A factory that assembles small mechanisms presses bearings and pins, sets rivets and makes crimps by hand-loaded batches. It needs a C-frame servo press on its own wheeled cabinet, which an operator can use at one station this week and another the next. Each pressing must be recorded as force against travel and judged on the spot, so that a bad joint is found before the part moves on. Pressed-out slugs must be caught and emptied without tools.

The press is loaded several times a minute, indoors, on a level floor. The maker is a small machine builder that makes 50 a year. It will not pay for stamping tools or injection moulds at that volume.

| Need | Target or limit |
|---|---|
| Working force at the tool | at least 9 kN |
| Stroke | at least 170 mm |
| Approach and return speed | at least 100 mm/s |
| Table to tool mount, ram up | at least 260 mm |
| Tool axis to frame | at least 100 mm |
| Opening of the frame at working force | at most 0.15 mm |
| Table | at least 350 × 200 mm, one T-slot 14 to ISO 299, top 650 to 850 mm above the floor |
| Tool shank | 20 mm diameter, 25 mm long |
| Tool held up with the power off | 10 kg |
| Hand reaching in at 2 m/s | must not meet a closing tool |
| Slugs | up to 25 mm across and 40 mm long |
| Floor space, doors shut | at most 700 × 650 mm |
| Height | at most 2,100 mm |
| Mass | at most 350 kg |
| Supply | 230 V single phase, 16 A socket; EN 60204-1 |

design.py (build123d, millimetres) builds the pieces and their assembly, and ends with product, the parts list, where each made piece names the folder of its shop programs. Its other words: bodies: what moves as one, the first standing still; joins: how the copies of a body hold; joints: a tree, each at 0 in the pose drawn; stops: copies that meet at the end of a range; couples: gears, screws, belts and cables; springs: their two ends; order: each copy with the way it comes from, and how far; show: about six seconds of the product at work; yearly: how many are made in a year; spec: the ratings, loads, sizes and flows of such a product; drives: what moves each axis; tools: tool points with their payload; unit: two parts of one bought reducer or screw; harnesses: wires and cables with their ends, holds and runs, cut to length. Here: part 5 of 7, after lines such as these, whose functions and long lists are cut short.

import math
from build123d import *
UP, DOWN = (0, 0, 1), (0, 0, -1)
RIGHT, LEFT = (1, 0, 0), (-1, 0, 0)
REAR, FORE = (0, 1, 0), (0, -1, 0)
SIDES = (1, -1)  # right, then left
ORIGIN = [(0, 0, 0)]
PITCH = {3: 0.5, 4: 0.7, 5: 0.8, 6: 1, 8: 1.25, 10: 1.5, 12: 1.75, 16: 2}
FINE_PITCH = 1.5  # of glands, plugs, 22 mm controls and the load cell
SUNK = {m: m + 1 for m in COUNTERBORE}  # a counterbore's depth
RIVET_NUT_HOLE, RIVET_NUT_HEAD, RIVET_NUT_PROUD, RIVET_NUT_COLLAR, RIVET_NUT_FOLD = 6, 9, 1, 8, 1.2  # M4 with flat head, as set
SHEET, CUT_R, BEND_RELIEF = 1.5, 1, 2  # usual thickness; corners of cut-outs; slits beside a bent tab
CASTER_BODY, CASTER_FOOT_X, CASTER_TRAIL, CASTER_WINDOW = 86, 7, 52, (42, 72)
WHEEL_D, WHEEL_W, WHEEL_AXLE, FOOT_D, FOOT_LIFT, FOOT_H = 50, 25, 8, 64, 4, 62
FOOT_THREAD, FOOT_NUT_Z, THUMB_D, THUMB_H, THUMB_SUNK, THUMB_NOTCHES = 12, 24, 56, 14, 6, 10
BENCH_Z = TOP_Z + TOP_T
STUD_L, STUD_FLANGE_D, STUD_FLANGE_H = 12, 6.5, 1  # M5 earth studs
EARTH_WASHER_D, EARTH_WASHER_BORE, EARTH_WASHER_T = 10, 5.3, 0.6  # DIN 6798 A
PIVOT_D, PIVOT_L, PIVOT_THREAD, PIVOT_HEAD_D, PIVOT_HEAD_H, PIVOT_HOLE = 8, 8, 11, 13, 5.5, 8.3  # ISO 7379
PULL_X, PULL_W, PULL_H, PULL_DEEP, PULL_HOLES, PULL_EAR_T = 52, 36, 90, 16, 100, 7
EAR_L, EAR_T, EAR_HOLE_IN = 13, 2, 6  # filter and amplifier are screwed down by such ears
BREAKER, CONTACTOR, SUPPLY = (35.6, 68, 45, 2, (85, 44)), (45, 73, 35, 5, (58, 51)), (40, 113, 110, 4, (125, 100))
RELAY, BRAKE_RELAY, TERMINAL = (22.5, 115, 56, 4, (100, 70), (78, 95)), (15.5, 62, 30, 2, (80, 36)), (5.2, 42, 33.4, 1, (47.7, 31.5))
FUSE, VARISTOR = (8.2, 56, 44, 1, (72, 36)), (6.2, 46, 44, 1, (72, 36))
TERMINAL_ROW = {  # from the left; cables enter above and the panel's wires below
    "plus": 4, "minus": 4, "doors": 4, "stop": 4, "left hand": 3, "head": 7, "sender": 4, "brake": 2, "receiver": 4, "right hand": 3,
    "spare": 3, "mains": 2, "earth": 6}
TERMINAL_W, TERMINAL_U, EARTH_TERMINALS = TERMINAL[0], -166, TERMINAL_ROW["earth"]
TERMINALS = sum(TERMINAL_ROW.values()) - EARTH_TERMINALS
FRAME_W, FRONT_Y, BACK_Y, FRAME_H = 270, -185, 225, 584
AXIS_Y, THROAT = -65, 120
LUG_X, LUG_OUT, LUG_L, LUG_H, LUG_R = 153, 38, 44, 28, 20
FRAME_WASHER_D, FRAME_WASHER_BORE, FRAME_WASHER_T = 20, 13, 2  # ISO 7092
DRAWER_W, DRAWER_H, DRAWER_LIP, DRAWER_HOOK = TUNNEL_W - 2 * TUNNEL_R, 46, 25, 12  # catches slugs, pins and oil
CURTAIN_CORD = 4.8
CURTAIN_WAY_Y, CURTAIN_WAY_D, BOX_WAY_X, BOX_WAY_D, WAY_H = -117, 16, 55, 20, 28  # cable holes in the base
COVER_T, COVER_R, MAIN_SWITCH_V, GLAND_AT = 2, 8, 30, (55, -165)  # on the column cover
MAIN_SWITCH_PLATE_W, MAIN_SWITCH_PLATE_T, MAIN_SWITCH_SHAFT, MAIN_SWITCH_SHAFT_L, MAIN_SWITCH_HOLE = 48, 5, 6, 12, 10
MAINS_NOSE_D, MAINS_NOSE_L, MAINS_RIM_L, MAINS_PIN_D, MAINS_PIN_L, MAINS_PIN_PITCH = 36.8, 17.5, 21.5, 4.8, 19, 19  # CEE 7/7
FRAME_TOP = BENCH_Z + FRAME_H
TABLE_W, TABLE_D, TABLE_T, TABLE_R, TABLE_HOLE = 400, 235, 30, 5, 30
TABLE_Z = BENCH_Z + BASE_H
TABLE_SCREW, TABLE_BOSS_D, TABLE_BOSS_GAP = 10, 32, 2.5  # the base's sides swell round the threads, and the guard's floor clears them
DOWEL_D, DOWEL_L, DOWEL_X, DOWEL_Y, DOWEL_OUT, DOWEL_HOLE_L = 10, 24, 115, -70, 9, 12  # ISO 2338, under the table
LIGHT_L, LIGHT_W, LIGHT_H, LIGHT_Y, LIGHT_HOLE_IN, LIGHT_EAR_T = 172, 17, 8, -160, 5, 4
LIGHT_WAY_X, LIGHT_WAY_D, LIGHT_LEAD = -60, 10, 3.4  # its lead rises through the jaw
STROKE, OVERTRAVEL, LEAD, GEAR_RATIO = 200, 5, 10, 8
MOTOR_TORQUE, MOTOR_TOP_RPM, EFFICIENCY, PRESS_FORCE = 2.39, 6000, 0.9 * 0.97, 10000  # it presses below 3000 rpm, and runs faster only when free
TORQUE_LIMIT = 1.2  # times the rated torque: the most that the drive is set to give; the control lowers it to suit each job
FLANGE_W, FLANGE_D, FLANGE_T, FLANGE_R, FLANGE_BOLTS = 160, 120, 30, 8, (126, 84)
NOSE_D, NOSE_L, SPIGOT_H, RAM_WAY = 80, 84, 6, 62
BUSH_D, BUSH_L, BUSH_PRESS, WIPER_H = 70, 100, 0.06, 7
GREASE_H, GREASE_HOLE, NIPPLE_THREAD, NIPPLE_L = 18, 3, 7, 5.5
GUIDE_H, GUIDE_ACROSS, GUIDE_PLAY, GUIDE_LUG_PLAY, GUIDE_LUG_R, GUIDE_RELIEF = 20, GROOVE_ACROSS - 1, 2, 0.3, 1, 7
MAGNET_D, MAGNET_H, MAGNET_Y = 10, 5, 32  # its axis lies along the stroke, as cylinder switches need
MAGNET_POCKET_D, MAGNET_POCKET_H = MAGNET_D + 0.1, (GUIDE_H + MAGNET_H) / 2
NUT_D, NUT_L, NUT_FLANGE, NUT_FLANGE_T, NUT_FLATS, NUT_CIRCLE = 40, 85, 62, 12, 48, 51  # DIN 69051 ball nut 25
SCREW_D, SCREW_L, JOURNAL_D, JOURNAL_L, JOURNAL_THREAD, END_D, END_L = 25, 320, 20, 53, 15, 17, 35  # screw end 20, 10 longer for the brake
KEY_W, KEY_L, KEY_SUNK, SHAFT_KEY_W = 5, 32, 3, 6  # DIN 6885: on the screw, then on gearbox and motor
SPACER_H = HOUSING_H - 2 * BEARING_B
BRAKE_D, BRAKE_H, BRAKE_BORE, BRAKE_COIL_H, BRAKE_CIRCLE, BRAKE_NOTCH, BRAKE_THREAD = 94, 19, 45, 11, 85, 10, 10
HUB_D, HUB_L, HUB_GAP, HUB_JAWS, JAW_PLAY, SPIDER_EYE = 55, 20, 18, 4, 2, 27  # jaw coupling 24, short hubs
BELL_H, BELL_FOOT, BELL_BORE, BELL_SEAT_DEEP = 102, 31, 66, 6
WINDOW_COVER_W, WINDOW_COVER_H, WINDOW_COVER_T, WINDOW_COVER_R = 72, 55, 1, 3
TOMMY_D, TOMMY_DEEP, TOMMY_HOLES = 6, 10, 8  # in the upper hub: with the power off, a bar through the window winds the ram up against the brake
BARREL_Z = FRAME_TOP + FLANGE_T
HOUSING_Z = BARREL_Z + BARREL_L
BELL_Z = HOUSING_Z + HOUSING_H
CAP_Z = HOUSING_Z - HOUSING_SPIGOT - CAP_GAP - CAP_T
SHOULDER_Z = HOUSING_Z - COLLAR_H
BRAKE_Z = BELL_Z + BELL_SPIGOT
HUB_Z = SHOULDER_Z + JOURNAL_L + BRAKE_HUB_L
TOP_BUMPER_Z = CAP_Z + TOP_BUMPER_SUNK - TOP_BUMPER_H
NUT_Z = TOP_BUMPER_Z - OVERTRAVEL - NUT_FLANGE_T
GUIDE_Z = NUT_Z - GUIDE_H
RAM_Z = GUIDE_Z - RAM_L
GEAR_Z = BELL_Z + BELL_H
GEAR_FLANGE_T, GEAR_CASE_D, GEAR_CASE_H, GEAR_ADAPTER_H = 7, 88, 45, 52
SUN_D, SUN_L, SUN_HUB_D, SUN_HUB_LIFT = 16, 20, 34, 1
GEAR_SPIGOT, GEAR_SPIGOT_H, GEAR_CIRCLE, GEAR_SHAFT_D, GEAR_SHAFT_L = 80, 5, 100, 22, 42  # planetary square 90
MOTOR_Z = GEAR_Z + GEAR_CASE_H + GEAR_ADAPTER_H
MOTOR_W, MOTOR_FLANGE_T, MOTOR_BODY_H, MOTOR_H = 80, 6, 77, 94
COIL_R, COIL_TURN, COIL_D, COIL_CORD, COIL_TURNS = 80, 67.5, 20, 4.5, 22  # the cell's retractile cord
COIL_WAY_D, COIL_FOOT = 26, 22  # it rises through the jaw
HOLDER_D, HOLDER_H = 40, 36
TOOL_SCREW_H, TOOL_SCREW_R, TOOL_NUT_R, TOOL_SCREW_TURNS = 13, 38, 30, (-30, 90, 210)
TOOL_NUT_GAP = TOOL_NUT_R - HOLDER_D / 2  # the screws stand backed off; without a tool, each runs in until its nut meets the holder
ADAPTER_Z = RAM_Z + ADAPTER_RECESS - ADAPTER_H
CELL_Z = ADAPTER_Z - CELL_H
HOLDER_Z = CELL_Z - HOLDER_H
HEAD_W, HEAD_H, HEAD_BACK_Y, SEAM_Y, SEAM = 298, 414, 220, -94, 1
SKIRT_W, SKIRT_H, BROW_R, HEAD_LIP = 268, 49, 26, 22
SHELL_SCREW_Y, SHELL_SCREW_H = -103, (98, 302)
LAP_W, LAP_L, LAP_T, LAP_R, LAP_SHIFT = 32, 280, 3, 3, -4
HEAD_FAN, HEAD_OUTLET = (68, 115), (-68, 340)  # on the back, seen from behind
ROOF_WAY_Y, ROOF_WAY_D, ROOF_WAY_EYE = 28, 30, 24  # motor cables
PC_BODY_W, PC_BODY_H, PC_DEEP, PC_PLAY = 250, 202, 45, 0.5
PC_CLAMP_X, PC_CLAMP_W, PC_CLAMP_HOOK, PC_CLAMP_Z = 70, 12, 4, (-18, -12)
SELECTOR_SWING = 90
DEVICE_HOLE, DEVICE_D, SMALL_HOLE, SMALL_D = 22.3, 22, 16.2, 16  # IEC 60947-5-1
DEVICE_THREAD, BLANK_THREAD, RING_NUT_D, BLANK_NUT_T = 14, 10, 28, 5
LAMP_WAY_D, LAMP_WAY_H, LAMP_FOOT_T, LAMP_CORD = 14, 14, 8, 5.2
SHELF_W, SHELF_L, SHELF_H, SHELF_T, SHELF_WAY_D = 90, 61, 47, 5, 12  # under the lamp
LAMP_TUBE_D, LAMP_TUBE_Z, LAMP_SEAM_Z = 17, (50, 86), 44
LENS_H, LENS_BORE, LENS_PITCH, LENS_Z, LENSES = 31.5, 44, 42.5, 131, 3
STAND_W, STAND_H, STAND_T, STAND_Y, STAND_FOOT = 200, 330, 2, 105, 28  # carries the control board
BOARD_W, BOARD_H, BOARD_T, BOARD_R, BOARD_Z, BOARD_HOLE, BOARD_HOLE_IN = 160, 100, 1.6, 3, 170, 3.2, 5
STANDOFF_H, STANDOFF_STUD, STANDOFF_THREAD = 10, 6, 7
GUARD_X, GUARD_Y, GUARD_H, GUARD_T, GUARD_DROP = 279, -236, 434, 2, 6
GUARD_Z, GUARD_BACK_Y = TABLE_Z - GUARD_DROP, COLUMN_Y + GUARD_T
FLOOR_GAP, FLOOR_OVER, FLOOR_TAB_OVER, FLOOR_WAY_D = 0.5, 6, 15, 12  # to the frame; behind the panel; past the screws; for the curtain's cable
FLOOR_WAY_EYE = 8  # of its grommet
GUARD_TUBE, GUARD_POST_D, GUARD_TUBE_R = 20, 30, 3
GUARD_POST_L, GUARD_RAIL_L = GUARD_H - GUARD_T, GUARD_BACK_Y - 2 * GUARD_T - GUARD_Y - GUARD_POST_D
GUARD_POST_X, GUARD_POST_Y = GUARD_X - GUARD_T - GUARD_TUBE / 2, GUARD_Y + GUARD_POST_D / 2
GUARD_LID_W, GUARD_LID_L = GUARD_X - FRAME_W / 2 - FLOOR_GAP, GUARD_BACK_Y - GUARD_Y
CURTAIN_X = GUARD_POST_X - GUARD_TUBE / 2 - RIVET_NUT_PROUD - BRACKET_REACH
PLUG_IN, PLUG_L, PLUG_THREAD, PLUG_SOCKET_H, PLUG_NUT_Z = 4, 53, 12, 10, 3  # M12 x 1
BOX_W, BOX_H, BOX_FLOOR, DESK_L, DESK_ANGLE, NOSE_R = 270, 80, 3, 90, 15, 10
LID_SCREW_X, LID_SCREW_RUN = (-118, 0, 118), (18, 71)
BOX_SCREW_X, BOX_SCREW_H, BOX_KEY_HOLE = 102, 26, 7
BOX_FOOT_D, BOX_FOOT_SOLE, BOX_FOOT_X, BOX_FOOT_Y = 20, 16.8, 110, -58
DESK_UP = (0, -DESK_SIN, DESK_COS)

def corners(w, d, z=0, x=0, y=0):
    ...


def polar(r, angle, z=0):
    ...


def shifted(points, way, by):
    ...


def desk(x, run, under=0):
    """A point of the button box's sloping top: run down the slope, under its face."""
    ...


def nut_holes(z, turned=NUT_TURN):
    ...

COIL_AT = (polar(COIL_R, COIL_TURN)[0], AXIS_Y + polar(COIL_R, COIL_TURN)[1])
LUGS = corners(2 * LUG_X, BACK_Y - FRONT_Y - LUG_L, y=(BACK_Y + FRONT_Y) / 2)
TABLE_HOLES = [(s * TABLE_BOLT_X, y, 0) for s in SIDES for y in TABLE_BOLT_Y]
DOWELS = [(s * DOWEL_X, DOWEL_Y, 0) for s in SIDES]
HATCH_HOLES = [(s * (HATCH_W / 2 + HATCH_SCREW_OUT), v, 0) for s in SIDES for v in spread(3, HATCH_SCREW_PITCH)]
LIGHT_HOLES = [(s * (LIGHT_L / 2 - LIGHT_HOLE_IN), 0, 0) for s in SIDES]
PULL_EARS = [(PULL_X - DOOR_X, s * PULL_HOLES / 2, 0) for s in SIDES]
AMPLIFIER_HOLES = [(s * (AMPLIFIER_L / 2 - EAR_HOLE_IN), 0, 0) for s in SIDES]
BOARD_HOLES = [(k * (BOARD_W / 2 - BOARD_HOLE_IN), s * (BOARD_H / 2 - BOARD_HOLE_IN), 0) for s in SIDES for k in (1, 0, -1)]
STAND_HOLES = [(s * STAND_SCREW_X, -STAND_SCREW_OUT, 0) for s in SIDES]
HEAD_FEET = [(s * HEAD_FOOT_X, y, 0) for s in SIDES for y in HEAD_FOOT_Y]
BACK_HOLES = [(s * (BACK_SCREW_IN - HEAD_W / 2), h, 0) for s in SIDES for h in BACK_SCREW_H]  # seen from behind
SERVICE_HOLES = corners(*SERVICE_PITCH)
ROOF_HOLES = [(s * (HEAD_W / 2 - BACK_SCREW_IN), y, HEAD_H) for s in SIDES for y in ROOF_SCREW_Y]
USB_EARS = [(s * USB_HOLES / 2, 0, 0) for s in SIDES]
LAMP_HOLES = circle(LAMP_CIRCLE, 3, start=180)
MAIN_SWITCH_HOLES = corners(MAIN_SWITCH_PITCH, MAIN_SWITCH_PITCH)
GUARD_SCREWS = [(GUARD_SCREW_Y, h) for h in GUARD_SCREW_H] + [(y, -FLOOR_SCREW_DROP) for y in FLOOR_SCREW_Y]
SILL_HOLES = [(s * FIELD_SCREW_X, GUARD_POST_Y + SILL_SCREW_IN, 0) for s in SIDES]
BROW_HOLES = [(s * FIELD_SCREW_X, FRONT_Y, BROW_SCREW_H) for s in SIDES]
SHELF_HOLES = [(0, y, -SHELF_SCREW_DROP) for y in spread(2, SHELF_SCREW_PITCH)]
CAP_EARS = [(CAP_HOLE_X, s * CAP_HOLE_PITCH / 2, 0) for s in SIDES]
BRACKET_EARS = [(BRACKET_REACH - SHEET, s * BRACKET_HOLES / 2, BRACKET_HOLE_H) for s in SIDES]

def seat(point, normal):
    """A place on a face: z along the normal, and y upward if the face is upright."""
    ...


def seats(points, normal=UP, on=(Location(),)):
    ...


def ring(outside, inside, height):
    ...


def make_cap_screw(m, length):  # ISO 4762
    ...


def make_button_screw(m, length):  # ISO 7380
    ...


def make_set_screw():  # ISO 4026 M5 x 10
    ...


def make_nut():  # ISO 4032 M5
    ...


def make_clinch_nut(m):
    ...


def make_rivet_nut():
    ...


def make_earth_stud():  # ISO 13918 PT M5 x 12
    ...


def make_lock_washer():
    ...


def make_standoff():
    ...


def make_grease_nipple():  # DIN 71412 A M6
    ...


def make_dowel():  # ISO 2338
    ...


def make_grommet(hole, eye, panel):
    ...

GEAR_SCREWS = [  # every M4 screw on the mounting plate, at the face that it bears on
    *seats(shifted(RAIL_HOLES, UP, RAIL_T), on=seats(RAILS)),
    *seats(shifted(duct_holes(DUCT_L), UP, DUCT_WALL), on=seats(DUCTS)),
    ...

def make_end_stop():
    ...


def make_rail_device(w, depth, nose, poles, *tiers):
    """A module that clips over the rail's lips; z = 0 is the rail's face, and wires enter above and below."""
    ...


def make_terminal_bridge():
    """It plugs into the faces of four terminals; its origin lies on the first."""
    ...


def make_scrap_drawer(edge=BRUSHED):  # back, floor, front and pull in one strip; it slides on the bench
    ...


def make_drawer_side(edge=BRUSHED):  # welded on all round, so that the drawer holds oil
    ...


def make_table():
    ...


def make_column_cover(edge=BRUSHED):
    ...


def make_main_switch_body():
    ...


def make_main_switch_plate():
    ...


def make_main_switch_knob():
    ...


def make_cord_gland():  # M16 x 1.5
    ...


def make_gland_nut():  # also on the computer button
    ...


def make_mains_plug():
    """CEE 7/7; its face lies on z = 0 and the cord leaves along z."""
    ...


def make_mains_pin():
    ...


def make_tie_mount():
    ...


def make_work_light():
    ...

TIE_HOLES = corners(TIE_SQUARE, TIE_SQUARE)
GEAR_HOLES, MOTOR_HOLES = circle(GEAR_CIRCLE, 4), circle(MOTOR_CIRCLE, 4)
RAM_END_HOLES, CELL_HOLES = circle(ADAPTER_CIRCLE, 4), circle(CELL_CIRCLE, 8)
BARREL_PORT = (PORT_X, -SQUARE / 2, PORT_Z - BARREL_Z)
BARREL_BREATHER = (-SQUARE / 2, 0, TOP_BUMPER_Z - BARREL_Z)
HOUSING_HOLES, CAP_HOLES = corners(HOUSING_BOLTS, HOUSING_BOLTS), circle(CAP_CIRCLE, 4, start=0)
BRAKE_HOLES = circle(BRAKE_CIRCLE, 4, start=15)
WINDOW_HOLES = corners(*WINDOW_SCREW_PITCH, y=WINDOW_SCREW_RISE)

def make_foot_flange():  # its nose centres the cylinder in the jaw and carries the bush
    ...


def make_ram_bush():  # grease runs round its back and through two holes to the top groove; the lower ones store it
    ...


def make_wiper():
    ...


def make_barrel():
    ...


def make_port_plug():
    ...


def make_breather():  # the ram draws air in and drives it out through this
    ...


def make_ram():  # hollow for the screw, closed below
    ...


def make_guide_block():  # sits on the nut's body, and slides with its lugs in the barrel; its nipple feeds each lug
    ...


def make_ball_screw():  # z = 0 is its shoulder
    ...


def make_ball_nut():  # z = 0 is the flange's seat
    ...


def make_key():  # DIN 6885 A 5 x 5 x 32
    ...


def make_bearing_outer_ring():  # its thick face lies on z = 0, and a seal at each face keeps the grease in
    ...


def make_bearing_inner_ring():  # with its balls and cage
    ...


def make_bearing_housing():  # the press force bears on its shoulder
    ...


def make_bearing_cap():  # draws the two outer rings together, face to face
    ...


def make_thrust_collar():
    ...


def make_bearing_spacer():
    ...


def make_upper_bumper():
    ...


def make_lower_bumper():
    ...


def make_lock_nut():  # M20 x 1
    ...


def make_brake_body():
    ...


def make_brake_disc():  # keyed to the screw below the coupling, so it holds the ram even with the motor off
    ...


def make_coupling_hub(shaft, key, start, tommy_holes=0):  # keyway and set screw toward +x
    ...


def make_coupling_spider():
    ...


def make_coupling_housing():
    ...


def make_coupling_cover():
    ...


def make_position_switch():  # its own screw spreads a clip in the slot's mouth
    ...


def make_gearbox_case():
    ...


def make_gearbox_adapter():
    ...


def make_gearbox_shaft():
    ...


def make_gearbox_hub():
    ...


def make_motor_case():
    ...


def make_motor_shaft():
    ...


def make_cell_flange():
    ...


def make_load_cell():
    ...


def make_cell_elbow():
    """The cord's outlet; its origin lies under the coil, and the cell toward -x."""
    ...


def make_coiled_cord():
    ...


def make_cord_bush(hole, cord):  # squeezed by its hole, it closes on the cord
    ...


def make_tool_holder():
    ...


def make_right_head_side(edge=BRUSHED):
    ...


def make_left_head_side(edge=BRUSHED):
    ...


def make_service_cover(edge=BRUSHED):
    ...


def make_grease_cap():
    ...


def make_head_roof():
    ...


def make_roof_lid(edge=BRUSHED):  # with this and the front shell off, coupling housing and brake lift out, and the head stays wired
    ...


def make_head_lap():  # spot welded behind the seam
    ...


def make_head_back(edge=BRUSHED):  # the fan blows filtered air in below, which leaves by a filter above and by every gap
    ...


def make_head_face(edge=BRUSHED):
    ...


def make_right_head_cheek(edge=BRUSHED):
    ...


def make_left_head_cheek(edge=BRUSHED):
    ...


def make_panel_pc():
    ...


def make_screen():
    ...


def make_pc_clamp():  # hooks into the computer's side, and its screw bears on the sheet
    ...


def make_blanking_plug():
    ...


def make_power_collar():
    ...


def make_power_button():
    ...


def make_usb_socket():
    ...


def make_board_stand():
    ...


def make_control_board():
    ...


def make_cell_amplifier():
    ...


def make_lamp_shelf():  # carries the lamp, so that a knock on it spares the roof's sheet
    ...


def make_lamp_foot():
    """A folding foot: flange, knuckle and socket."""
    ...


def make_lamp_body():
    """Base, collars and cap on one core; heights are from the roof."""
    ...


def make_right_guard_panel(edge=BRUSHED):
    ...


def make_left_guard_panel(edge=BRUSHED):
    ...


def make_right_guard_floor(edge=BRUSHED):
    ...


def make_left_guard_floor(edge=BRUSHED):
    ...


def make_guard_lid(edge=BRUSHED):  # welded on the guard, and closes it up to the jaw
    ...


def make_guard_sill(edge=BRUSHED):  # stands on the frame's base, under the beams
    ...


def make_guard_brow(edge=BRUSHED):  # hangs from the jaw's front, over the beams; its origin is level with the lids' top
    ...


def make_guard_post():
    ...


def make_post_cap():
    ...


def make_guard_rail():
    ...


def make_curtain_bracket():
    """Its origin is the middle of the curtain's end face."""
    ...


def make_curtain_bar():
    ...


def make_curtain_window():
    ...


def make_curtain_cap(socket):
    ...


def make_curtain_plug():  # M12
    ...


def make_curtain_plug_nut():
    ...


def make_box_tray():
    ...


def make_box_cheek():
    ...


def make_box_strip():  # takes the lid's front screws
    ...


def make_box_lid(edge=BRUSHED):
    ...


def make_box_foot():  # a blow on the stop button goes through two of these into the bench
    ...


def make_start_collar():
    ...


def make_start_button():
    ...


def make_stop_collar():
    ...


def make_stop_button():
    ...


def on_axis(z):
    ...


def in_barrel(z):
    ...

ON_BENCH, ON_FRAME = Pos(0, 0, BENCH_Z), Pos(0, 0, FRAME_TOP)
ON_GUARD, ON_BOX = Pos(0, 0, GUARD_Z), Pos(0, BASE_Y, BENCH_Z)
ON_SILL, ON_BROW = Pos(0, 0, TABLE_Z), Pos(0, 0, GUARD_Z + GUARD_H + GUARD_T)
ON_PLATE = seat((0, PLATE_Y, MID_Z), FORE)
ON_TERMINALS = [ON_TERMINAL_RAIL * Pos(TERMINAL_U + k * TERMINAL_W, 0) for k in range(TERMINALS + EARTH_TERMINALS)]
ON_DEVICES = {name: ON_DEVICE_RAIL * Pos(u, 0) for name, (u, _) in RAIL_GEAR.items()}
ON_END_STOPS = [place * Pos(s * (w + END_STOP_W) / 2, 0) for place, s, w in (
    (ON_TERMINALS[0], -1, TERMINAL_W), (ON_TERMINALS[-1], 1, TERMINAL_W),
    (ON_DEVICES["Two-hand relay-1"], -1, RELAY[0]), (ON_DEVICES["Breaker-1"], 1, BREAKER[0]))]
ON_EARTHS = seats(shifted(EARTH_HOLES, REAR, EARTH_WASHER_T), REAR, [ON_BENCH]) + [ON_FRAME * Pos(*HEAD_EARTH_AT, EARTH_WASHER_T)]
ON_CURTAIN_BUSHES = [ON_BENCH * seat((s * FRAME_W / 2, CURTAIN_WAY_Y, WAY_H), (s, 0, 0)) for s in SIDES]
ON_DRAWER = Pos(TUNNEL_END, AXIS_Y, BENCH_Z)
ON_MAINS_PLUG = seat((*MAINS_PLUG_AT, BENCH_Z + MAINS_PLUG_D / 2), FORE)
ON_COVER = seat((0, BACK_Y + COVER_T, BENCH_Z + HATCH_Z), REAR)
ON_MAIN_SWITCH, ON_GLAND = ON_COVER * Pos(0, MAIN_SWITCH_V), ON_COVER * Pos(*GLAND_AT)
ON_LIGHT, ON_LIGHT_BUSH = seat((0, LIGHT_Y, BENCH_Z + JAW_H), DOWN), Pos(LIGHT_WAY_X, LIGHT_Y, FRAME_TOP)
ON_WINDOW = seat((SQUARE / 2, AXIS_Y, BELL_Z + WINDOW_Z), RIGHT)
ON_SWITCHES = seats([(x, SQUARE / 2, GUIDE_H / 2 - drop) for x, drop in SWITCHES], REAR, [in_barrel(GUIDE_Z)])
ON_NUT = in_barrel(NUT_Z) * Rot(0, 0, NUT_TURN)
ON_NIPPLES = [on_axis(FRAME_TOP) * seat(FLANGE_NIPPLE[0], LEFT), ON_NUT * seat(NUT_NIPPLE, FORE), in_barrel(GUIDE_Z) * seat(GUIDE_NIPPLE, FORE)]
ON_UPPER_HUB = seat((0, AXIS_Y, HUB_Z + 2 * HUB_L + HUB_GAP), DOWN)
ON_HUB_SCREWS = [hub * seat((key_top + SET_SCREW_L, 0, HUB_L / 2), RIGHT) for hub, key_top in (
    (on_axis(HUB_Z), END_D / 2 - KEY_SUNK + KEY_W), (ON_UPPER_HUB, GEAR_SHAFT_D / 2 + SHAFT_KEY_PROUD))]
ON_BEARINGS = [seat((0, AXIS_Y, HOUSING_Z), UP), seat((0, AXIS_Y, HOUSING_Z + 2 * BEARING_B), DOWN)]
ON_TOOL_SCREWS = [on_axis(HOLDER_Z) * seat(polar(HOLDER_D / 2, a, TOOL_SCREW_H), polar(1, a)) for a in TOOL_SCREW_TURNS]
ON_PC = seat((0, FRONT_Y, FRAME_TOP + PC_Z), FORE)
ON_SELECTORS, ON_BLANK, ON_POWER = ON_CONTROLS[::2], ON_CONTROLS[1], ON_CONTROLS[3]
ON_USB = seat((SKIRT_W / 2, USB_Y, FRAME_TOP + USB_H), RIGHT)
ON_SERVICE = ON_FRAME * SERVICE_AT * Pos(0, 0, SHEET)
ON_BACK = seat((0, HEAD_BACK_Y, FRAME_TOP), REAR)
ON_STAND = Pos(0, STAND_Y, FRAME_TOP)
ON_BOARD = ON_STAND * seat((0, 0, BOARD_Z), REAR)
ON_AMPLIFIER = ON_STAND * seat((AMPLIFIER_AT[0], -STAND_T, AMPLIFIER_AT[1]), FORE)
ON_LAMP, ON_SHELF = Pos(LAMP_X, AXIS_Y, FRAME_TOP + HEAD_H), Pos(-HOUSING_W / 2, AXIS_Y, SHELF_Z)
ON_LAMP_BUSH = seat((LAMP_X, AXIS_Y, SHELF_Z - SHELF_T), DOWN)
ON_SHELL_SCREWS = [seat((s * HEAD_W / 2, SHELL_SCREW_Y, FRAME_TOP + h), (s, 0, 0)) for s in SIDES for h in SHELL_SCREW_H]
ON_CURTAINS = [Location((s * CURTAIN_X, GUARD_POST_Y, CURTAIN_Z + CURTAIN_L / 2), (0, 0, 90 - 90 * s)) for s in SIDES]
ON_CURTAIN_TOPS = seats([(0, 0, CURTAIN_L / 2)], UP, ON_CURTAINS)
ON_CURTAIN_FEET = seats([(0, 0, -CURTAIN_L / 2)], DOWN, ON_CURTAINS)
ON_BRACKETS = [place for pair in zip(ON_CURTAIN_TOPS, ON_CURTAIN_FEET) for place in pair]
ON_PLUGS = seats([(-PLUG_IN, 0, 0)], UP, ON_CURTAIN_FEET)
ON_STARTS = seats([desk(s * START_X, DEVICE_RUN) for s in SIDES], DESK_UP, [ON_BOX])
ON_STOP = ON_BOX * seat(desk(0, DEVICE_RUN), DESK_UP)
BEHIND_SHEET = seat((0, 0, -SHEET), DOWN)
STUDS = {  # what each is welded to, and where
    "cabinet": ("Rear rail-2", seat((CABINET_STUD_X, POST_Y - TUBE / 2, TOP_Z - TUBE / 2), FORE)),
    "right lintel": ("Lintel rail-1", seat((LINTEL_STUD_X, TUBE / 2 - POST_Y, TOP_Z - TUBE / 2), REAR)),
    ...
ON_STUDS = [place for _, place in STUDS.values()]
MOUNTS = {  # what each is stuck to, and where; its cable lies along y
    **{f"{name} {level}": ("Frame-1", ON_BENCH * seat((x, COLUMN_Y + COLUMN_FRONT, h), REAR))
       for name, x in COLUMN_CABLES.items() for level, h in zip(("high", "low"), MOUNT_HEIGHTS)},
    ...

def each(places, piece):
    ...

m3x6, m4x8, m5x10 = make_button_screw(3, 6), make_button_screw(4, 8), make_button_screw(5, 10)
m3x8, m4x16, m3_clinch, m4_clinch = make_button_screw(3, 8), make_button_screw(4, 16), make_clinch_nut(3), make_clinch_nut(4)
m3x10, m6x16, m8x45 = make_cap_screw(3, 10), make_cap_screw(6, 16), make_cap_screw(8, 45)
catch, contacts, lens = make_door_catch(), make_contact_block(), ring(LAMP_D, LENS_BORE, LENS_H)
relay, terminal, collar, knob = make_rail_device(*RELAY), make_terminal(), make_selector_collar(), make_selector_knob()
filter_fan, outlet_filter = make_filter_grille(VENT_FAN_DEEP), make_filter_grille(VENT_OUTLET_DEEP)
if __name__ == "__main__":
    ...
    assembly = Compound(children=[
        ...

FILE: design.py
        *each([ON_PLATE * place for place in GEAR_SCREWS], m4x8),  # Switchgear screw
        ON_DEVICES["Breaker-1"] * make_rail_device(*BREAKER),  # Breaker-1
        *each([ON_DEVICES[f"Contactor-{k}"] for k in (1, 2)], make_rail_device(*CONTACTOR)),  # Contactor
        ON_DEVICES["Power supply-1"] * make_rail_device(*SUPPLY),  # Power supply-1
        ON_DEVICES["Control fuse-1"] * make_rail_device(*FUSE),  # Control fuse-1
        ON_DEVICES["Safety relay-1"] * relay,  # Safety relay-1
        ON_DEVICES["Curtain relay-1"] * relay,  # Curtain relay-1
        ON_DEVICES["Two-hand relay-1"] * relay,  # Two-hand relay-1
        ON_DEVICES["Brake relay-1"] * make_rail_device(*BRAKE_RELAY),  # Brake relay-1
        ON_DEVICES["Brake varistor-1"] * make_rail_device(*VARISTOR),  # Brake varistor-1
        *each(ON_TERMINALS[:TERMINALS], terminal),  # Terminal
        *each(ON_TERMINALS[TERMINALS:], terminal),  # Earth terminal
        *each(ON_END_STOPS, make_end_stop()),  # End stop
        *each(seats([(0, 0, TERMINAL[1])], UP, [ON_TERMINALS[0], ON_TERMINALS[TERMINAL_ROW["plus"]]]), make_terminal_bridge()),  # Terminal bridge
        *each(ON_STUDS, make_earth_stud()),  # Earth stud
        *each(seats([(0, 0, STUD_FLANGE_H)], UP, ON_STUDS), make_lock_washer()),  # Stud lock washer
        *each(seats([(0, 0, STUD_FLANGE_H + EARTH_WASHER_T)], UP, ON_STUDS), make_nut()),  # Stud nut

        *each(seats(shifted(LUGS, UP, BENCH_Z + LUG_H)), ring(FRAME_WASHER_D, FRAME_WASHER_BORE, FRAME_WASHER_T)),  # Frame washer
        *each(seats(shifted(LUGS, UP, BENCH_Z + LUG_H + FRAME_WASHER_T)), make_cap_screw(12, 55)),  # Frame bolt
        on_axis(TABLE_Z) * make_table(),  # Table-1
        *each(seats(TABLE_HOLES, UP, [on_axis(TABLE_Z + TABLE_T - SUNK[TABLE_SCREW])]), make_cap_screw(TABLE_SCREW, 40)),  # Table screw
        *each(seats(DOWELS, UP, [on_axis(TABLE_Z + DOWEL_OUT - DOWEL_L)]), make_dowel()),  # Table dowel
        ON_DRAWER * make_scrap_drawer(),  # Scrap drawer-1
        *each([ON_DRAWER * Pos(0, s * (DRAWER_W - SHEET) / 2) for s in SIDES], make_drawer_side()),  # Drawer side
        ON_COVER * make_column_cover(),  # Column cover-1
        *each(seats(HATCH_HOLES, UP, [ON_COVER]), m5x10),  # Column cover screw
        ON_MAIN_SWITCH * make_main_switch_body(),  # Main switch body-1
        ON_MAIN_SWITCH * make_main_switch_plate(),  # Main switch plate-1
        ON_MAIN_SWITCH * make_main_switch_knob(),  # Main switch knob-1
        *each(seats(shifted(MAIN_SWITCH_HOLES, UP, MAIN_SWITCH_PLATE_T), UP, [ON_MAIN_SWITCH]), m4x16),  # Main switch screw
        ON_GLAND * make_cord_gland(),  # Cord gland-1
        ON_GLAND * seat((0, 0, -COVER_T), DOWN) * make_gland_nut(),  # Gland nut-1
        *each(seats([(0, 0, -EARTH_WASHER_T)], UP, ON_EARTHS), make_lock_washer()),  # Earth lock washer
        *each(ON_EARTHS, m5x10),  # Earth screw
        ON_MAINS_PLUG * make_mains_plug(),  # Mains plug-1
        *each([ON_MAINS_PLUG * Pos(s * MAINS_PIN_PITCH / 2, 0) for s in SIDES], make_mains_pin()),  # Mains pin
        *each([place for _, place in MOUNTS.values()], make_tie_mount()),  # Tie mount
        ON_LIGHT * make_work_light(),  # Work light-1
        *each(seats(shifted(LIGHT_HOLES, UP, LIGHT_EAR_T), UP, [ON_LIGHT]), m3x10),  # Light screw
        ON_LIGHT_BUSH * make_cord_bush(LIGHT_WAY_D, LIGHT_LEAD),  # Light bush-1
        *each(ON_CURTAIN_BUSHES, make_cord_bush(CURTAIN_WAY_D, CURTAIN_CORD)),  # Curtain bush

        on_axis(FRAME_TOP) * make_foot_flange(),  # Foot flange-1
        *each(seats(corners(*FLANGE_BOLTS), UP, [on_axis(BARREL_Z)]), make_cap_screw(10, 50)),  # Flange bolt
        on_axis(FRAME_TOP - NOSE_L + WIPER_H) * make_ram_bush(),  # Ram bush-1
        on_axis(FRAME_TOP - NOSE_L) * make_wiper(),  # Wiper-1
        on_axis(BARREL_Z + SPIGOT_H) * make_lower_bumper(),  # Lower bumper-1
        in_barrel(BARREL_Z) * make_barrel(),  # Barrel-1
        *each(seats(shifted(TIE_HOLES, UP, SUNK[8]), DOWN, [on_axis(FRAME_TOP)]), m8x45),  # Barrel screw
        *each(seats(shifted(TIE_HOLES, DOWN, SUNK[8]), UP, [on_axis(BELL_Z)]), m8x45),  # Barrel screw
        *each(ON_NIPPLES, make_grease_nipple()),  # Grease nipple
        in_barrel(BARREL_Z) * seat(BARREL_PORT, FORE) * make_port_plug(),  # Port plug-1
        in_barrel(BARREL_Z) * seat(BARREL_BREATHER, LEFT) * make_breather(),  # Breather-1
        *each(ON_SWITCHES, make_position_switch()),  # Position switch
        on_axis(HOUSING_Z) * make_bearing_housing(),  # Bearing housing-1
        *each(ON_BEARINGS, make_bearing_outer_ring()),  # Bearing outer ring
        *each(ON_BEARINGS, make_bearing_inner_ring()),  # Bearing inner ring
        on_axis(CAP_Z) * make_bearing_cap(),  # Bearing cap-1
        *each(seats(shifted(CAP_HOLES, UP, SUNK[5]), DOWN, [on_axis(CAP_Z)]), make_cap_screw(5, 16)),  # Bearing cap screw
        on_axis(TOP_BUMPER_Z) * make_upper_bumper(),  # Upper bumper-1
        on_axis(SHOULDER_Z) * make_ball_screw(),  # Ball screw-1
        on_axis(SHOULDER_Z) * make_thrust_collar(),  # Thrust collar-1
        on_axis(BELL_Z - SPACER_H) * make_bearing_spacer(),  # Bearing spacer-1
        on_axis(BELL_Z) * make_lock_nut(),  # Lock nut-1
        Pos(END_D / 2 - KEY_SUNK, AXIS_Y, SHOULDER_Z + JOURNAL_L + END_L / 2) * make_key(),  # Key-1
        on_axis(BRAKE_Z) * make_brake_body(),  # Brake body-1
        on_axis(BRAKE_Z) * make_brake_disc(),  # Brake disc-1
        *each(seats(shifted(BRAKE_HOLES, UP, BRAKE_COIL_H), UP, [on_axis(BRAKE_Z)]), make_cap_screw(4, 20)),  # Brake screw
        on_axis(HUB_Z) * make_coupling_hub(END_D, KEY_W, 0),  # Lower hub-1
        on_axis(HUB_Z + HUB_L) * make_coupling_spider(),  # Spider-1
        ON_UPPER_HUB * make_coupling_hub(GEAR_SHAFT_D, SHAFT_KEY_W, 180 / HUB_JAWS, TOMMY_HOLES),  # Upper hub-1
        *each(ON_HUB_SCREWS, make_set_screw()),  # Hub screw
        on_axis(BELL_Z) * make_coupling_housing(),  # Coupling housing-1
        *each(seats(shifted(HOUSING_HOLES, UP, BELL_FOOT), UP, [on_axis(BELL_Z)]), make_cap_screw(6, 45)),  # Housing screw
        ON_WINDOW * make_coupling_cover(),  # Coupling cover-1
        *each(seats(shifted(WINDOW_HOLES, UP, WINDOW_COVER_T), UP, [ON_WINDOW]), m3x6),  # Coupling cover screw
        on_axis(GEAR_Z) * make_gearbox_case(),  # Gearbox case-1
        on_axis(GEAR_Z + GEAR_CASE_H) * make_gearbox_adapter(),  # Gearbox adapter-1
        on_axis(GEAR_Z) * make_gearbox_shaft(),  # Gearbox shaft-1
        on_axis(GEAR_Z + GEAR_CASE_H + SUN_HUB_LIFT) * make_gearbox_hub(),  # Gearbox hub-1
        *each(seats(shifted(GEAR_HOLES, UP, GEAR_FLANGE_T), UP, [on_axis(GEAR_Z)]), make_cap_screw(6, 20)),  # Gearbox screw
        on_axis(MOTOR_Z) * make_motor_case(),  # Motor case-1
        on_axis(MOTOR_Z) * make_motor_shaft(),  # Motor shaft-1
        *each(seats(shifted(MOTOR_HOLES, UP, MOTOR_FLANGE_T), UP, [on_axis(MOTOR_Z)]), m6x16),  # Motor screw

        in_barrel(RAM_Z) * make_ram(),  # Ram-1
        in_barrel(GUIDE_Z) * make_guide_block(),  # Guide block-1
        in_barrel(GUIDE_Z) * Pos(0, MAGNET_Y, GUIDE_H - MAGNET_POCKET_H) * ring(MAGNET_D, 0, MAGNET_H),  # Magnet-1
        ON_NUT * make_ball_nut(),  # Ball nut-1

        *each(seats(nut_holes(NUT_FLANGE_T), UP, [in_barrel(NUT_Z)]), make_cap_screw(6, 40)),  # Nut screw
        on_axis(ADAPTER_Z) * make_cell_flange(),  # Cell flange-1
        *each(seats(shifted(RAM_END_HOLES, UP, SUNK[8]), DOWN, [on_axis(ADAPTER_Z)]), make_cap_screw(8, 20)),  # Ram screw
        on_axis(CELL_Z) * make_load_cell(),  # Load cell-1
        *each(seats(shifted(CELL_HOLES, UP, SUNK[6]), DOWN, [on_axis(CELL_Z)]), make_cap_screw(6, 40)),  # Cell screw
        Location((*COIL_AT, CELL_Z + COIL_FOOT), (0, 0, COIL_TURN)) * make_cell_elbow(),  # Cell elbow-1
        Pos(*COIL_AT, CELL_Z + COIL_FOOT) * make_coiled_cord(),  # Coiled cord-1
        Pos(*COIL_AT, FRAME_TOP) * make_cord_bush(COIL_WAY_D, COIL_CORD),  # Cord bush-1
        on_axis(HOLDER_Z) * make_tool_holder(),  # Tool holder-1
        *each(seats([(0, 0, TOOL_SCREW_R - HOLDER_D / 2)], UP, ON_TOOL_SCREWS), make_cap_screw(5, 25)),  # Tool screw
        *each(seats([(0, 0, TOOL_NUT_GAP)], UP, ON_TOOL_SCREWS), make_nut()),  # Tool screw nut

        ON_FRAME * make_right_head_side(),  # Right head side-1
        ON_FRAME * make_left_head_side(),  # Left head side-1
        ON_FRAME * make_head_roof(),  # Head roof-1
        ON_FRAME * make_roof_lid(),  # Roof lid-1
        *each(seats(shifted(ROOF_HOLES, UP, SHEET), UP, [ON_FRAME]), m3x6),  # Roof screw
        *each(seats(shifted(ROOF_HOLES, DOWN, SHEET), DOWN, [ON_FRAME]), m3_clinch),  # Roof nut
        *each([seat((s * (HEAD_W / 2 - SHEET), SEAM_Y, FRAME_TOP + sum(SHELL_SCREW_H) / 2), (s, 0, 0)) * Rot(0, 0, 90 - 90 * s) for s in SIDES],
              make_head_lap()),  # Head lap
        *each(seats(shifted(HEAD_FEET, UP, SHEET), UP, [ON_FRAME]), m5x10),  # Head screw
        ON_SERVICE * make_service_cover(),  # Service cover-1
        *each(seats(SERVICE_HOLES, UP, [ON_SERVICE]), m3x6),  # Service screw
        *each(seats(shifted(SERVICE_HOLES, DOWN, 2 * SHEET), DOWN, [ON_SERVICE]), m3_clinch),  # Service nut
        ON_FRAME * seat((-SKIRT_W / 2, AXIS_Y, GREASE_H), LEFT) * make_grease_cap(),  # Grease cap-1
        ON_BACK * make_head_back(),  # Head back-1
        *each(seats(BACK_HOLES, UP, [ON_BACK]), m3x6),  # Back screw
        *each(seats(shifted(BACK_HOLES, DOWN, 2 * SHEET), DOWN, [ON_BACK]), m3_clinch),  # Back nut
        ON_BACK * Pos(*HEAD_FAN) * filter_fan,  # Head fan-1
        ON_BACK * Pos(*HEAD_OUTLET) * outlet_filter,  # Outlet filter-2
        ON_FRAME * make_head_face(),  # Head face-1
        ON_FRAME * make_right_head_cheek(),  # Right head cheek-1
        ON_FRAME * make_left_head_cheek(),  # Left head cheek-1
        *each(ON_SHELL_SCREWS, make_button_screw(6, 10)),  # Shell screw
        *each(seats([(0, 0, -SHEET - LAP_T)], DOWN, ON_SHELL_SCREWS), make_clinch_nut(6)),  # Shell nut
        ON_PC * make_panel_pc(),  # Panel PC-1
        ON_PC * make_screen(),  # Screen-1
        *each([ON_PC * Location(p, (0, 0, 180 * (p[1] < 0))) for p in corners(2 * PC_CLAMP_X, PC_BODY_H)], make_pc_clamp()),  # PC clamp
        ON_SELECTORS[0] * collar,  # Selector collar-1
        ON_SELECTORS[0] * Rot(0, 0, SELECTOR_SWING / 2) * knob,  # Selector knob-1
        ON_SELECTORS[0] * contacts,  # Selector contacts-1
        ON_SELECTORS[1] * collar,  # Power selector collar-1
        ON_SELECTORS[1] * Rot(0, 0, SELECTOR_SWING / 2) * knob,  # Power selector knob-1
        ON_SELECTORS[1] * contacts,  # Power selector contacts-1
        ON_BLANK * make_blanking_plug(),  # Blanking plug-1
        ON_BLANK * BEHIND_SHEET * ring(RING_NUT_D, DEVICE_D, BLANK_NUT_T),  # Blanking nut-1
        ON_POWER * make_power_collar(),  # Power collar-1
        ON_POWER * make_power_button(),  # Power button-1
        ON_POWER * BEHIND_SHEET * make_gland_nut(),  # Power nut-1
        ON_USB * make_usb_socket(),  # USB socket-1
        *each(seats(USB_EARS, UP, [ON_USB]), m3x8),  # USB screw
        Pos(0, ROOF_WAY_Y, FRAME_TOP + HEAD_H) * make_grommet(ROOF_WAY_D, ROOF_WAY_EYE, SHEET),  # Roof grommet-1
        ON_STAND * make_board_stand(),  # Board stand-1
        *each(seats(shifted(STAND_HOLES, UP, STAND_T), UP, [ON_STAND]), m5x10),  # Stand screw
        *each(seats(BOARD_HOLES, UP, [ON_BOARD]), make_standoff()),  # Standoff
        *each(seats(shifted(BOARD_HOLES, DOWN, STAND_T), DOWN, [ON_BOARD]), m3_clinch),  # Standoff nut
        ON_BOARD * Pos(0, 0, STANDOFF_H) * make_control_board(),  # Control board-1
        *each(seats(shifted(BOARD_HOLES, UP, STANDOFF_H + BOARD_T), UP, [ON_BOARD]), m3x6),  # Board screw
        ON_AMPLIFIER * make_cell_amplifier(),  # Cell amplifier-1
        *each(seats(shifted(AMPLIFIER_HOLES, UP, EAR_T), UP, [ON_AMPLIFIER]), m4x8),  # Amplifier screw
        *each(seats(shifted(AMPLIFIER_HOLES, DOWN, STAND_T), DOWN, [ON_AMPLIFIER]), m4_clinch),  # Amplifier nut
        ON_SHELF * make_lamp_shelf(),  # Lamp shelf-1
        *each(seats(shifted(SHELF_HOLES, LEFT, SHELF_T), LEFT, [ON_SHELF]), m6x16),  # Shelf screw
        ON_LAMP * make_lamp_foot(),  # Lamp foot-1
        ON_LAMP * Pos(0, 0, LAMP_TUBE_Z[0]) * ring(LAMP_TUBE_D, LAMP_WAY_D, LAMP_TUBE_Z[1] - LAMP_TUBE_Z[0]),  # Lamp tube-1
        ON_LAMP * make_lamp_body(),  # Lamp body-1
        ON_LAMP * Pos(0, 0, LENS_Z) * lens,  # Green lens-1
        ON_LAMP * Pos(0, 0, LENS_Z + LENS_PITCH) * lens,  # Amber lens-1
        ON_LAMP * Pos(0, 0, LENS_Z + 2 * LENS_PITCH) * lens,  # Red lens-1
        *each(seats(shifted(LAMP_HOLES, UP, LAMP_FOOT_T), UP, [ON_LAMP]), m4x16),  # Lamp screw
        ON_LAMP_BUSH * make_cord_bush(SHELF_WAY_D, LAMP_CORD),  # Lamp bush-1

        ON_GUARD * make_right_guard_panel(),  # Right guard panel-1
        ON_GUARD * make_left_guard_panel(),  # Left guard panel-1
        ON_GUARD * make_right_guard_floor(),  # Right guard floor-1
        ON_GUARD * make_left_guard_floor(),  # Left guard floor-1
        *each([Location((s * GUARD_POST_X, GUARD_POST_Y, GUARD_Z + GUARD_POST_L / 2), (0, 0, 90 - 90 * s)) for s in SIDES], make_guard_post()),  # Guard post
        *each([Pos(s * GUARD_POST_X, GUARD_POST_Y, GUARD_Z + GUARD_H) for s in SIDES], make_post_cap()),  # Post cap
        *each([Pos(s * GUARD_POST_X, (GUARD_Y + GUARD_POST_D + GUARD_BACK_Y) / 2 - GUARD_T, GUARD_Z + GUARD_H - GUARD_TUBE / 2) for s in SIDES],
              make_guard_rail()),  # Guard rail
        *each([Pos(s * (GUARD_X - GUARD_LID_W / 2), (GUARD_Y + GUARD_BACK_Y) / 2, GUARD_Z + GUARD_H) for s in SIDES], make_guard_lid()),  # Guard lid
        ON_SILL * make_guard_sill(),  # Guard sill-1
        *each(seats(shifted(SILL_HOLES, UP, GUARD_T), UP, [ON_SILL]), m5x10),  # Sill screw
        ON_BROW * make_guard_brow(),  # Guard brow-1
        *each(seats(shifted(BROW_HOLES, FORE, GUARD_T), FORE, [ON_BROW]), m5x10),  # Brow screw
        *each([seat((s * (FRAME_W / 2 + GUARD_T), y, GUARD_Z + h), (s, 0, 0)) for s in SIDES for y, h in GUARD_SCREWS], m5x10),  # Guard screw
        *each(ON_CURTAINS, make_curtain_bar()),  # Curtain bar
        *each(ON_CURTAINS, make_curtain_window()),  # Curtain window
        *each(ON_CURTAIN_TOPS, make_curtain_cap(False)),  # Curtain cap
        *each(ON_CURTAIN_FEET, make_curtain_cap(True)),  # Curtain socket
        *each(ON_BRACKETS, make_curtain_bracket()),  # Curtain bracket
        *each(seats(shifted(CAP_EARS, UP, SHEET), UP, ON_BRACKETS), m3x8),  # Curtain screw
        *each(seats(BRACKET_EARS, LEFT, ON_BRACKETS), make_button_screw(4, 10)),  # Bracket screw
        *each(seats(shifted(BRACKET_EARS, RIGHT, SHEET + RIVET_NUT_PROUD), LEFT, ON_BRACKETS), make_rivet_nut()),  # Bracket nut
        *each([Pos(s * (CURTAIN_X - PLUG_IN), GUARD_POST_Y, GUARD_Z) for s in SIDES], make_grommet(FLOOR_WAY_D, FLOOR_WAY_EYE, GUARD_T)),  # Floor grommet
        *each(ON_PLUGS, make_curtain_plug()),  # Curtain plug
        *each(ON_PLUGS, make_curtain_plug_nut()),  # Curtain plug nut

        ON_BOX * make_box_tray(),  # Box tray-1
        *each([ON_BOX * Pos(s * (BOX_W - SHEET) / 2, 0) for s in SIDES], make_box_cheek()),  # Box cheek
        ON_BOX * seat(desk(0, LID_SCREW_RUN[1], SHEET), DESK_UP) * make_box_strip(),  # Box strip-1
        *each([ON_BOX * Pos(s * BOX_FOOT_X, BOX_FOOT_Y, BOX_FLOOR) for s in SIDES], make_box_foot()),  # Box foot
        *each(seats([(0, 0, -2 * SHEET)], DOWN, seats([desk(x, LID_SCREW_RUN[0]) for x in LID_SCREW_X], DESK_UP, [ON_BOX])), m3_clinch),  # Lid nut
        *each(seats([(s * BOX_SCREW_X, -SHEET, BOX_SCREW_H) for s in SIDES], FORE, [ON_BOX]), make_cap_screw(6, 12)),  # Box screw
        ON_BOX * make_box_lid(),  # Box lid-1
        *each(seats([desk(x, run) for x in LID_SCREW_X for run in LID_SCREW_RUN], DESK_UP, [ON_BOX]), m3x6),  # Lid screw
        *each(ON_STARTS, make_start_collar()),  # Start collar
        *each(ON_STARTS, make_start_button()),  # Start button
        *each(ON_STARTS, contacts),  # Start contacts
        ON_STOP * make_stop_collar(),  # Stop collar-1
        ON_STOP * make_stop_button(),  # Stop button-1
        ON_STOP * contacts,  # Stop contacts-1
    ])


# ================================================================ product
WHITE, GREY, BLACK = "#efeeea paint", "#d9dadd paint", "black plastic"
S235, DC01, GALVANISED, C45 = "mild steel S235", "steel DC01", "galvanised steel DX51D", "steel C45"
RATED_FORCE = round(MOTOR_TORQUE * GEAR_RATIO * EFFICIENCY * 2000 * math.pi / LEAD)
PEAK_FORCE = round(TORQUE_LIMIT * RATED_FORCE)
RAM_SPEED = MOTOR_TOP_RPM / GEAR_RATIO * LEAD / 60
HANDS = ("right", "left")

CASTER = "levelling caster 102 high, plate 90, wheel 50, 250 kg"
BALL_SCREW = "ball screw and nut 25 x 10, thread 320 long, 29 kN"
BEARING = "angular contact bearing 7204 2RS, 20 x 47 x 14, 40 deg, sealed and greased for life, matched for light preload"
BRAKE = "slim spring-applied brake 12 N m, 94 x 19, bore 17, 24 V 20 W"
COUPLING = "jaw coupling 24 with short hubs, 55 x 58, bores 17 and 22, 60 N m, 8 tommy holes 6 in one hub"
GEARBOX = "planetary servo gearbox 90, ratio 8, 50 N m, input to 7000 rpm"
MOTOR = "AC servo motor 80 flange, 230 V 750 W, 2.39 N m at 3000 rpm, top speed 6000, absolute safety encoder"
LOAD_CELL = "pancake load cell 20 kN, 105 x 34, centring bores 72 and 20, 2 mV/V"
DRIVE = ("servo drive 750 W, 230 V, 5.5 A, 16 A peak, safe motion STO, SS1, SLS, SLP, SDI and brake output, dynamic brake, built-in braking resistor, "
         "encoder output, RS-485, screen plate, 70 x 168 x 180")
FILTER = "mains filter 230 V 10 A, finger-safe screw terminals IP20"
MAIN_SWITCH = "lockable main switch 230 V 16 A, 2-pole, plate 48 x 48"
GLAND = "nylon cord gland M16 x 1.5 with lock nut, for cord of 7 to 8 mm"
MAINS_PLUG = "moulded mains plug CEE 7/7, 250 V 16 A"
PANEL_PC = "touch panel PC 10 inch, cut-out 250.5 x 202.5, 24 V 30 W"
SELECTOR = "selector switch 22 mm with metal bezel, 2 positions, 1 NO, 24 V"
POWER_SELECTOR = "selector switch 22 mm with metal bezel, 3 positions, sprung back from the third, 1 NO + 1 NC, 24 V"
BLANK = "blanking plug 22 mm with ring nut"
POWER = "panel push button 16 mm, momentary, stainless, 24 V"
LAMP = "light tower 50 mm, 3 segments, buzzer, folding foot, LED 24 V 4 W"
CURTAIN = "light curtain bar, 14 mm resolution, 280 high, type 4, 10 ms, 24 V 3 W"
CURTAIN_PLUG = "M12 cable plug, 5 pins, straight"
START = "push button 22 mm with metal bezel, momentary, 1 NO + 1 NC, 24 V"
STOP = "emergency stop button 22 mm, head 40 x 35, twist release, 2 NC, 24 V"


def made(material, finish, *names, **more):
    return {name: {"folder": name.lower().replace(" ", "_"), "material": material, "finish": finish, **more} for name in names}


def standard(size, finish, *names):
    return {name: {"bought": size, "finish": finish} for name in names}


def bought(name, material, finish, grams, threads=None):
    return {"bought": name, "material": material, "finish": finish, "grams": grams, **({"threads": threads} if threads else {})}


def threads(d, span, points=ORIGIN, pitch=None, male=False):
    return [{"male": male, "d": d, "pitch": pitch or PITCH[d], "from": [x, y, span[0]], "to": [x, y, span[1]]} for x, y, _ in points]


def cross_threads(d, diameters, z, angles=(0,)):
    return [{"male": False, "d": d, "pitch": PITCH[d], "from": polar(diameters[0] / 2, a, z), "to": polar(diameters[1] / 2, a, z)} for a in angles]


def copies(name, last, first=1):
    return [f"{name}-{k}" for k in range(first, last + 1)]


def pair(name, k):
    return copies(name, 2 * k, 2 * k - 1)


def unit(k, *names):
    return [f"{name}-{k}" for name in names]


def put(names, way=None, travel=60):
    return {"put": [names] if isinstance(names, str) else names, **({"from": way, "travel": travel} if way else {})}


def led(names, *moves):
    """A step of several straight moves, from the place outward."""
    return {**put(names), "path": list(moves)}


def group(name, *steps):
    return {"group": name, "steps": list(steps)}


def joint(name, kind, place, travel=None, on="frame", sense=1, **more):
    """A joint along the z axis of a place; it moves the body of its own name."""
    return {"name": name, "type": kind, "on": on, "moves": name, "at": tuple(place.position),
            "axis": tuple(place.z_axis.direction * sense), **({"range": travel} if travel else {}), **more}


def turns(travel, m):
    return [0, int(360 * travel / PITCH[m])]


def joined(how, first, *others):
    return [[first, other, how] for other in others]


BARREL_THREAD = threads(DEVICE_D, (0, -DEVICE_THREAD), pitch=FINE_PITCH, male=True)
RING_THREAD = threads(DEVICE_D, (-SHEET, -DEVICE_THREAD), pitch=FINE_PITCH)
CORNER_RAILS = {  # at each post: lower side rail, upper side rail, lower and upper cross rail
    1: ("Side rail-1", "Side rail-2", "Rear rail-1", "Rear rail-2"),
    2: ("Side rail-3", "Side rail-4", "Rear rail-1", "Rear rail-2"),
    3: ("Side rail-3", "Side rail-4", "Sill rail-1", "Lintel rail-1"),
    4: ("Side rail-1", "Side rail-2", "Sill rail-1", "Lintel rail-1"),
}
RAIL_TERMINALS = [*copies("Terminal", TERMINALS), *copies("Earth terminal", EARTH_TERMINALS)]
STUD_PARTS = {name: unit(k, "Earth stud", "Stud lock washer", "Stud nut") for k, name in enumerate(STUDS, 1)}
MOUNT_PARTS = {name: f"Tie mount-{k}" for k, name in enumerate(MOUNTS, 1)}

PIECES = {
    # cabinet
    **made(S235, GREY, "Post", "Side rail", "Rear rail", "Sill rail", "Lintel rail", "Corner pad", "Top plate", "Bearer", "Plate carrier", "Tie bar"),
    **made(S235, "steel", "Pivot pad"),
    **made(DC01, GREY, "Side panel", "Vent panel", "Rear panel", "Cabinet floor", "Door", "Door stile", "Door strike"),
    "Caster plate": bought(CASTER, "steel", "zinc steel", 220),
    "Caster body": bought(CASTER, "aluminium", "#c4c1ba paint", 380,
                          threads(FOOT_THREAD, (FOOT_NUT_Z, CASTER_WINDOW[0] - THUMB_SUNK), [(CASTER_FOOT_X, 0, 0)])),
    "Caster wheel": bought(CASTER, "PA6", BLACK, 55),
    "Caster foot": bought(CASTER, "steel with NBR pad", "black paint", 150, threads(FOOT_THREAD, (FOOT_NUT_Z - FOOT_LIFT, FOOT_H), male=True)),
    "Caster thumb wheel": bought(CASTER, "PA6", "#7c2a33 plastic", 20),
    "Door pull": bought("recessed door pull 36 x 90, rear fixing", "ABS", BLACK, 25,
                        threads(3, (-SHEET, -SHEET - PULL_EAR_T), [(0, y, 0) for _, y, _ in PULL_EARS])),
    "Door pivot": bought("shoulder screw ISO 7379 8 x 8, M6, class 12.9", "alloy steel 42CrMo4", "blackened steel", 11,
                         threads(6, (0, -PIVOT_THREAD), male=True)),
    "Pivot washer": bought("nylon spacer 8.2 x 14 x 3", "PA6", "white plastic", 0.3),
    "Door seal": bought("self-adhesive wedge seal 9 x 4.5 with sliding skin, 1884 long", "EPDM foam rubber", "#8f9094 rubber", 14),
    "Split seal": bought("self-adhesive ridge seal 9 x 3 with sliding skin, 416 long", "EPDM foam rubber", "#8f9094 rubber", 2.5),
    "Door catch": bought("magnetic catch 46 x 14, 4 kg", "ABS, ferrite magnet", "white plastic", 15),
    "Door switch": bought("door interlock switch, coded magnetic, 2 contacts, 24 V", "PBT-GF30", "yellow plastic", 25),
    "Interlock magnet": bought("coded magnet in a screw-on case 46 x 14 x 13", "PBT-GF30, ferrite magnet", "yellow plastic", 15),
    "Filter fan": bought("cabinet filter fan, cut-out 92, 20 m3/h, 230 V 11 W", "ABS V0", "light grey plastic", 400),
